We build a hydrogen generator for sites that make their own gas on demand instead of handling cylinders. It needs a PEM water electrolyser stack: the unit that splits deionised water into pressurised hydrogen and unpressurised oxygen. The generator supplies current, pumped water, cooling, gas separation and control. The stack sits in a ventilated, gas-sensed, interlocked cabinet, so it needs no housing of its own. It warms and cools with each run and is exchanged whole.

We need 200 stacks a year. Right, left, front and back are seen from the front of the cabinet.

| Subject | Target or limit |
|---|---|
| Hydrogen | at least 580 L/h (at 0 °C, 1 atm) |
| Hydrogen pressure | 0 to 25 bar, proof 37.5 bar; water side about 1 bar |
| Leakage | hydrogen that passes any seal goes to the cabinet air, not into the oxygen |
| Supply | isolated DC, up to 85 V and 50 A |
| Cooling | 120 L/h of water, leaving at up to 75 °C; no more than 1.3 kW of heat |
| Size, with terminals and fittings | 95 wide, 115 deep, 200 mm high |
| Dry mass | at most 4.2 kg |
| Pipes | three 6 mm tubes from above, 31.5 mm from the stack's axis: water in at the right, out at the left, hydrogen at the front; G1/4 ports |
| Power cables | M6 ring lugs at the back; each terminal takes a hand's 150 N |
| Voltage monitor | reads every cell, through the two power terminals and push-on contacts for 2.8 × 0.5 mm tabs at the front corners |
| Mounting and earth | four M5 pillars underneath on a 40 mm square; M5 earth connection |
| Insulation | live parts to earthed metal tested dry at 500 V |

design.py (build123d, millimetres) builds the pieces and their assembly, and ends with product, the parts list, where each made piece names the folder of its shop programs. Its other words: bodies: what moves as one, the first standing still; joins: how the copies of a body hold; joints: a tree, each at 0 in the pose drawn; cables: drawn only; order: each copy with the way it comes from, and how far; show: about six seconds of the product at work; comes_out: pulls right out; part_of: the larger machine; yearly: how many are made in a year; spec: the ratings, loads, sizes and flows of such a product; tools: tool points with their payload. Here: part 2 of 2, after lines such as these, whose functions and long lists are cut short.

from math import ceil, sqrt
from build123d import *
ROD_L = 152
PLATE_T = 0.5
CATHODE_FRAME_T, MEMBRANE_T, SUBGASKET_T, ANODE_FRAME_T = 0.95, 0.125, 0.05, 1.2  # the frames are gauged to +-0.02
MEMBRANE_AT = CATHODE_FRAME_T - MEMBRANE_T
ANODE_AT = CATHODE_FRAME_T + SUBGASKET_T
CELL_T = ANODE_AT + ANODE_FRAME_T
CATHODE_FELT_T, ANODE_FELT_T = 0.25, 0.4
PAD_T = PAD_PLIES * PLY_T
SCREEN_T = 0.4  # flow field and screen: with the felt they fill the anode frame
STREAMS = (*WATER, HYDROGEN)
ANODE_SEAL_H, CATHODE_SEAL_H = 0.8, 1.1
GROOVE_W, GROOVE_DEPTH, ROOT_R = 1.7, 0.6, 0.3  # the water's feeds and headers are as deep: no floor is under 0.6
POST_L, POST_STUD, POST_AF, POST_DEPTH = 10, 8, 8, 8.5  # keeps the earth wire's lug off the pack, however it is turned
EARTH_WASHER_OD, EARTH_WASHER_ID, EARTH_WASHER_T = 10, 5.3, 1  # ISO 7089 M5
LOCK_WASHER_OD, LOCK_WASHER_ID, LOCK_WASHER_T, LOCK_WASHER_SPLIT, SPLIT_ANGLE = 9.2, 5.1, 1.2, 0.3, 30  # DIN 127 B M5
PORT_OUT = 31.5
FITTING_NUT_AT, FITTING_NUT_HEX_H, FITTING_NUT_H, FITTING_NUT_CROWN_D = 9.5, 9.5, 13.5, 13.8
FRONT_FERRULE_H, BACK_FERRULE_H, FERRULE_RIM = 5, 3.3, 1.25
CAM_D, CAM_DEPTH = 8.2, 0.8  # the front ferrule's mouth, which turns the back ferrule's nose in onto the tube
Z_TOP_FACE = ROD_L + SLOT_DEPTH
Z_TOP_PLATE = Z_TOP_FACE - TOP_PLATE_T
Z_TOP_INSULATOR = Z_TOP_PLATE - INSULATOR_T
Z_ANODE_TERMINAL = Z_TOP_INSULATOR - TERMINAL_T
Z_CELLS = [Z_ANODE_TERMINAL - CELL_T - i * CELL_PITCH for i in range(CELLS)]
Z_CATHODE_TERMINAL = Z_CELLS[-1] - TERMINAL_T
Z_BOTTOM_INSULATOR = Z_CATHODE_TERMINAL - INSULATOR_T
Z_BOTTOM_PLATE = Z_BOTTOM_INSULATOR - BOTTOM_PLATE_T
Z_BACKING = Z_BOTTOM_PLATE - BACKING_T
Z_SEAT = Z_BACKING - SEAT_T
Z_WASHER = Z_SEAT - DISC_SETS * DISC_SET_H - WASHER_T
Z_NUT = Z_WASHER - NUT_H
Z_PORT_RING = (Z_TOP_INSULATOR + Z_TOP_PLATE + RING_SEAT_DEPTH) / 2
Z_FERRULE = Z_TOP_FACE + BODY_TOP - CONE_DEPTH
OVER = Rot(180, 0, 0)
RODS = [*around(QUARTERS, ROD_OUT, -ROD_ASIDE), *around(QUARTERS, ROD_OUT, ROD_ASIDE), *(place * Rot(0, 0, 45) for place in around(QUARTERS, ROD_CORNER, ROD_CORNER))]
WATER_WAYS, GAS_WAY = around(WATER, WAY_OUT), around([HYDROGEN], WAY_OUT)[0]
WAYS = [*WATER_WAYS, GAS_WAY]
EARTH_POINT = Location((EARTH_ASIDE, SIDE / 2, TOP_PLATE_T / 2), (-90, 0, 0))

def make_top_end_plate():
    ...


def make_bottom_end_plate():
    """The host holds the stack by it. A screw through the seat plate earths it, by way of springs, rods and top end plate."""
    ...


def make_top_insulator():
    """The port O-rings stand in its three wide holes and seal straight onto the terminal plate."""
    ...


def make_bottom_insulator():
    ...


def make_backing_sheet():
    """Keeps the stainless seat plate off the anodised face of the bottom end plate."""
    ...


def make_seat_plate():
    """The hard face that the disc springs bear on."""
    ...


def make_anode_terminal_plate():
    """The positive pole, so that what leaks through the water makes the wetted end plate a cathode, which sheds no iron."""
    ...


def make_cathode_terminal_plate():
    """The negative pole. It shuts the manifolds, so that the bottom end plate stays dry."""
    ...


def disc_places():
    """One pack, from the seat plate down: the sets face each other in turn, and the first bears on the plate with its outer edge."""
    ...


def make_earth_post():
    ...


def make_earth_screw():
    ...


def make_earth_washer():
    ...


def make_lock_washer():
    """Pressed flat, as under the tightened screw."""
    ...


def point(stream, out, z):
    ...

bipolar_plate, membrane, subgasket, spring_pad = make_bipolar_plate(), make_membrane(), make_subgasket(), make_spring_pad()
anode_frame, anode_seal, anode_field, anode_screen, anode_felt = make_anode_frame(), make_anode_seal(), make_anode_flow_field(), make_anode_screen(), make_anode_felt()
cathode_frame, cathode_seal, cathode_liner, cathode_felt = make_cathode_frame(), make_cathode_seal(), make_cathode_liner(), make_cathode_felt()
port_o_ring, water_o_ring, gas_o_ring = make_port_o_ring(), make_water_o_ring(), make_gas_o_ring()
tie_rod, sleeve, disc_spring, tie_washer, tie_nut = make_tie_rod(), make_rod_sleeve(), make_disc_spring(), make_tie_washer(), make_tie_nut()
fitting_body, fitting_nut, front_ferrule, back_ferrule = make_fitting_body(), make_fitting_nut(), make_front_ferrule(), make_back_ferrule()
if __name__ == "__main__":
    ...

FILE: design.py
    earth_screw, lock_washer, earth_point = make_earth_screw(), make_lock_washer(), Pos(0, 0, Z_TOP_PLATE) * EARTH_POINT
    assembly = Compound(children=[
        Location((0, 0, Z_TOP_PLATE)) * make_top_end_plate(),  # Top end plate-1
        Location((0, 0, Z_TOP_INSULATOR)) * make_top_insulator(),  # Top insulator-1
        Location((0, 0, Z_ANODE_TERMINAL)) * make_anode_terminal_plate(),  # Anode terminal plate-1
        *[Location((0, 0, z + ANODE_AT)) * anode_frame for z in Z_CELLS],  # Anode frame
        *[Location((0, 0, z + CELL_T - GROOVE_DEPTH)) * anode_seal for z in Z_CELLS],  # Anode seal
        *[GAS_WAY * Pos(0, 0, z + ANODE_AT + ANODE_FRAME_T / 2) * gas_o_ring for z in Z_CELLS],  # Gas O-ring
        *[Location((0, 0, z + CELL_T - SCREEN_T)) * anode_field for z in Z_CELLS],  # Anode flow field
        *[Location((0, 0, z + ANODE_AT + ANODE_FELT_T)) * anode_screen for z in Z_CELLS],  # Anode screen
        *[Location((0, 0, z + ANODE_AT)) * anode_felt for z in Z_CELLS],  # Anode felt
        *[Location((0, 0, z + CATHODE_FRAME_T)) * subgasket for z in Z_CELLS],  # Subgasket
        *[Location((0, 0, z + MEMBRANE_AT)) * membrane for z in Z_CELLS],  # Membrane
        *[Location((0, 0, z)) * cathode_frame for z in Z_CELLS],  # Cathode frame
        *[Location((0, 0, z)) * cathode_liner for z in Z_CELLS],  # Cathode liner
        *[Location((0, 0, z + MEMBRANE_AT - CATHODE_SEAL_H)) * cathode_seal for z in Z_CELLS],  # Cathode seal
        *[way * Pos(0, 0, z + CATHODE_FRAME_T / 2) * water_o_ring for z in Z_CELLS for way in WATER_WAYS],  # Water O-ring
        *[Location((0, 0, z + MEMBRANE_AT - CATHODE_FELT_T)) * cathode_felt for z in Z_CELLS],  # Cathode felt
        *[Location((0, 0, z + (MEMBRANE_AT - CATHODE_FELT_T - PAD_T) / 2)) * spring_pad for z in Z_CELLS],  # Spring pad
        *[Location((0, 0, z - PLATE_T)) * bipolar_plate for z in Z_CELLS[:-1]],  # Bipolar plate
        Location((0, 0, Z_CATHODE_TERMINAL)) * make_cathode_terminal_plate(),  # Cathode terminal plate-1
        Location((0, 0, Z_BOTTOM_INSULATOR)) * make_bottom_insulator(),  # Bottom insulator-1
        Location((0, 0, Z_BOTTOM_PLATE)) * make_bottom_end_plate(),  # Bottom end plate-1
        Location((0, 0, Z_BACKING)) * make_backing_sheet(),  # Backing sheet-1
        Location((0, 0, Z_SEAT)) * make_seat_plate(),  # Seat plate-1
        *[rod * Pos(0, 0, ROD_L) * tie_rod for rod in RODS],  # Tie rod
        *[rod * Pos(0, 0, Z_BACKING) * sleeve for rod in RODS],  # Rod sleeve
        *[rod * place * disc_spring for place in disc_places() for rod in RODS],  # Disc spring
        *[rod * Pos(0, 0, Z_WASHER) * tie_washer for rod in RODS],  # Tie washer
        *[rod * Pos(0, 0, Z_NUT) * tie_nut for rod in RODS],  # Tie nut
        *[way * Pos(0, 0, Z_PORT_RING) * port_o_ring for way in WAYS],  # Port O-ring
        *[Location(point(s, PORT_OUT, Z_TOP_FACE)) * fitting_body for s in STREAMS],  # Fitting body
        *[Location(point(s, PORT_OUT, Z_FERRULE)) * front_ferrule for s in STREAMS],  # Front ferrule
        *[Location(point(s, PORT_OUT, Z_FERRULE + FRONT_FERRULE_H - CAM_DEPTH)) * back_ferrule for s in STREAMS],  # Back ferrule
        *[Location(point(s, PORT_OUT, Z_TOP_FACE + FITTING_NUT_AT)) * fitting_nut for s in STREAMS],  # Fitting nut
        earth_point * make_earth_post(),  # Earth post-1
        earth_point * Pos(0, 0, POST_L) * make_earth_washer(),  # Earth washer-1
        earth_point * Pos(0, 0, POST_L + EARTH_WASHER_T) * lock_washer,  # Lock washer-1
        earth_point * Pos(0, 0, POST_L + EARTH_WASHER_T + LOCK_WASHER_T) * earth_screw,  # Earth screw-1
        Location((0, 0, Z_SEAT)) * OVER * lock_washer,  # Lock washer-2
        Location((0, 0, Z_SEAT - LOCK_WASHER_T)) * OVER * earth_screw,  # Earth screw-2
    ])
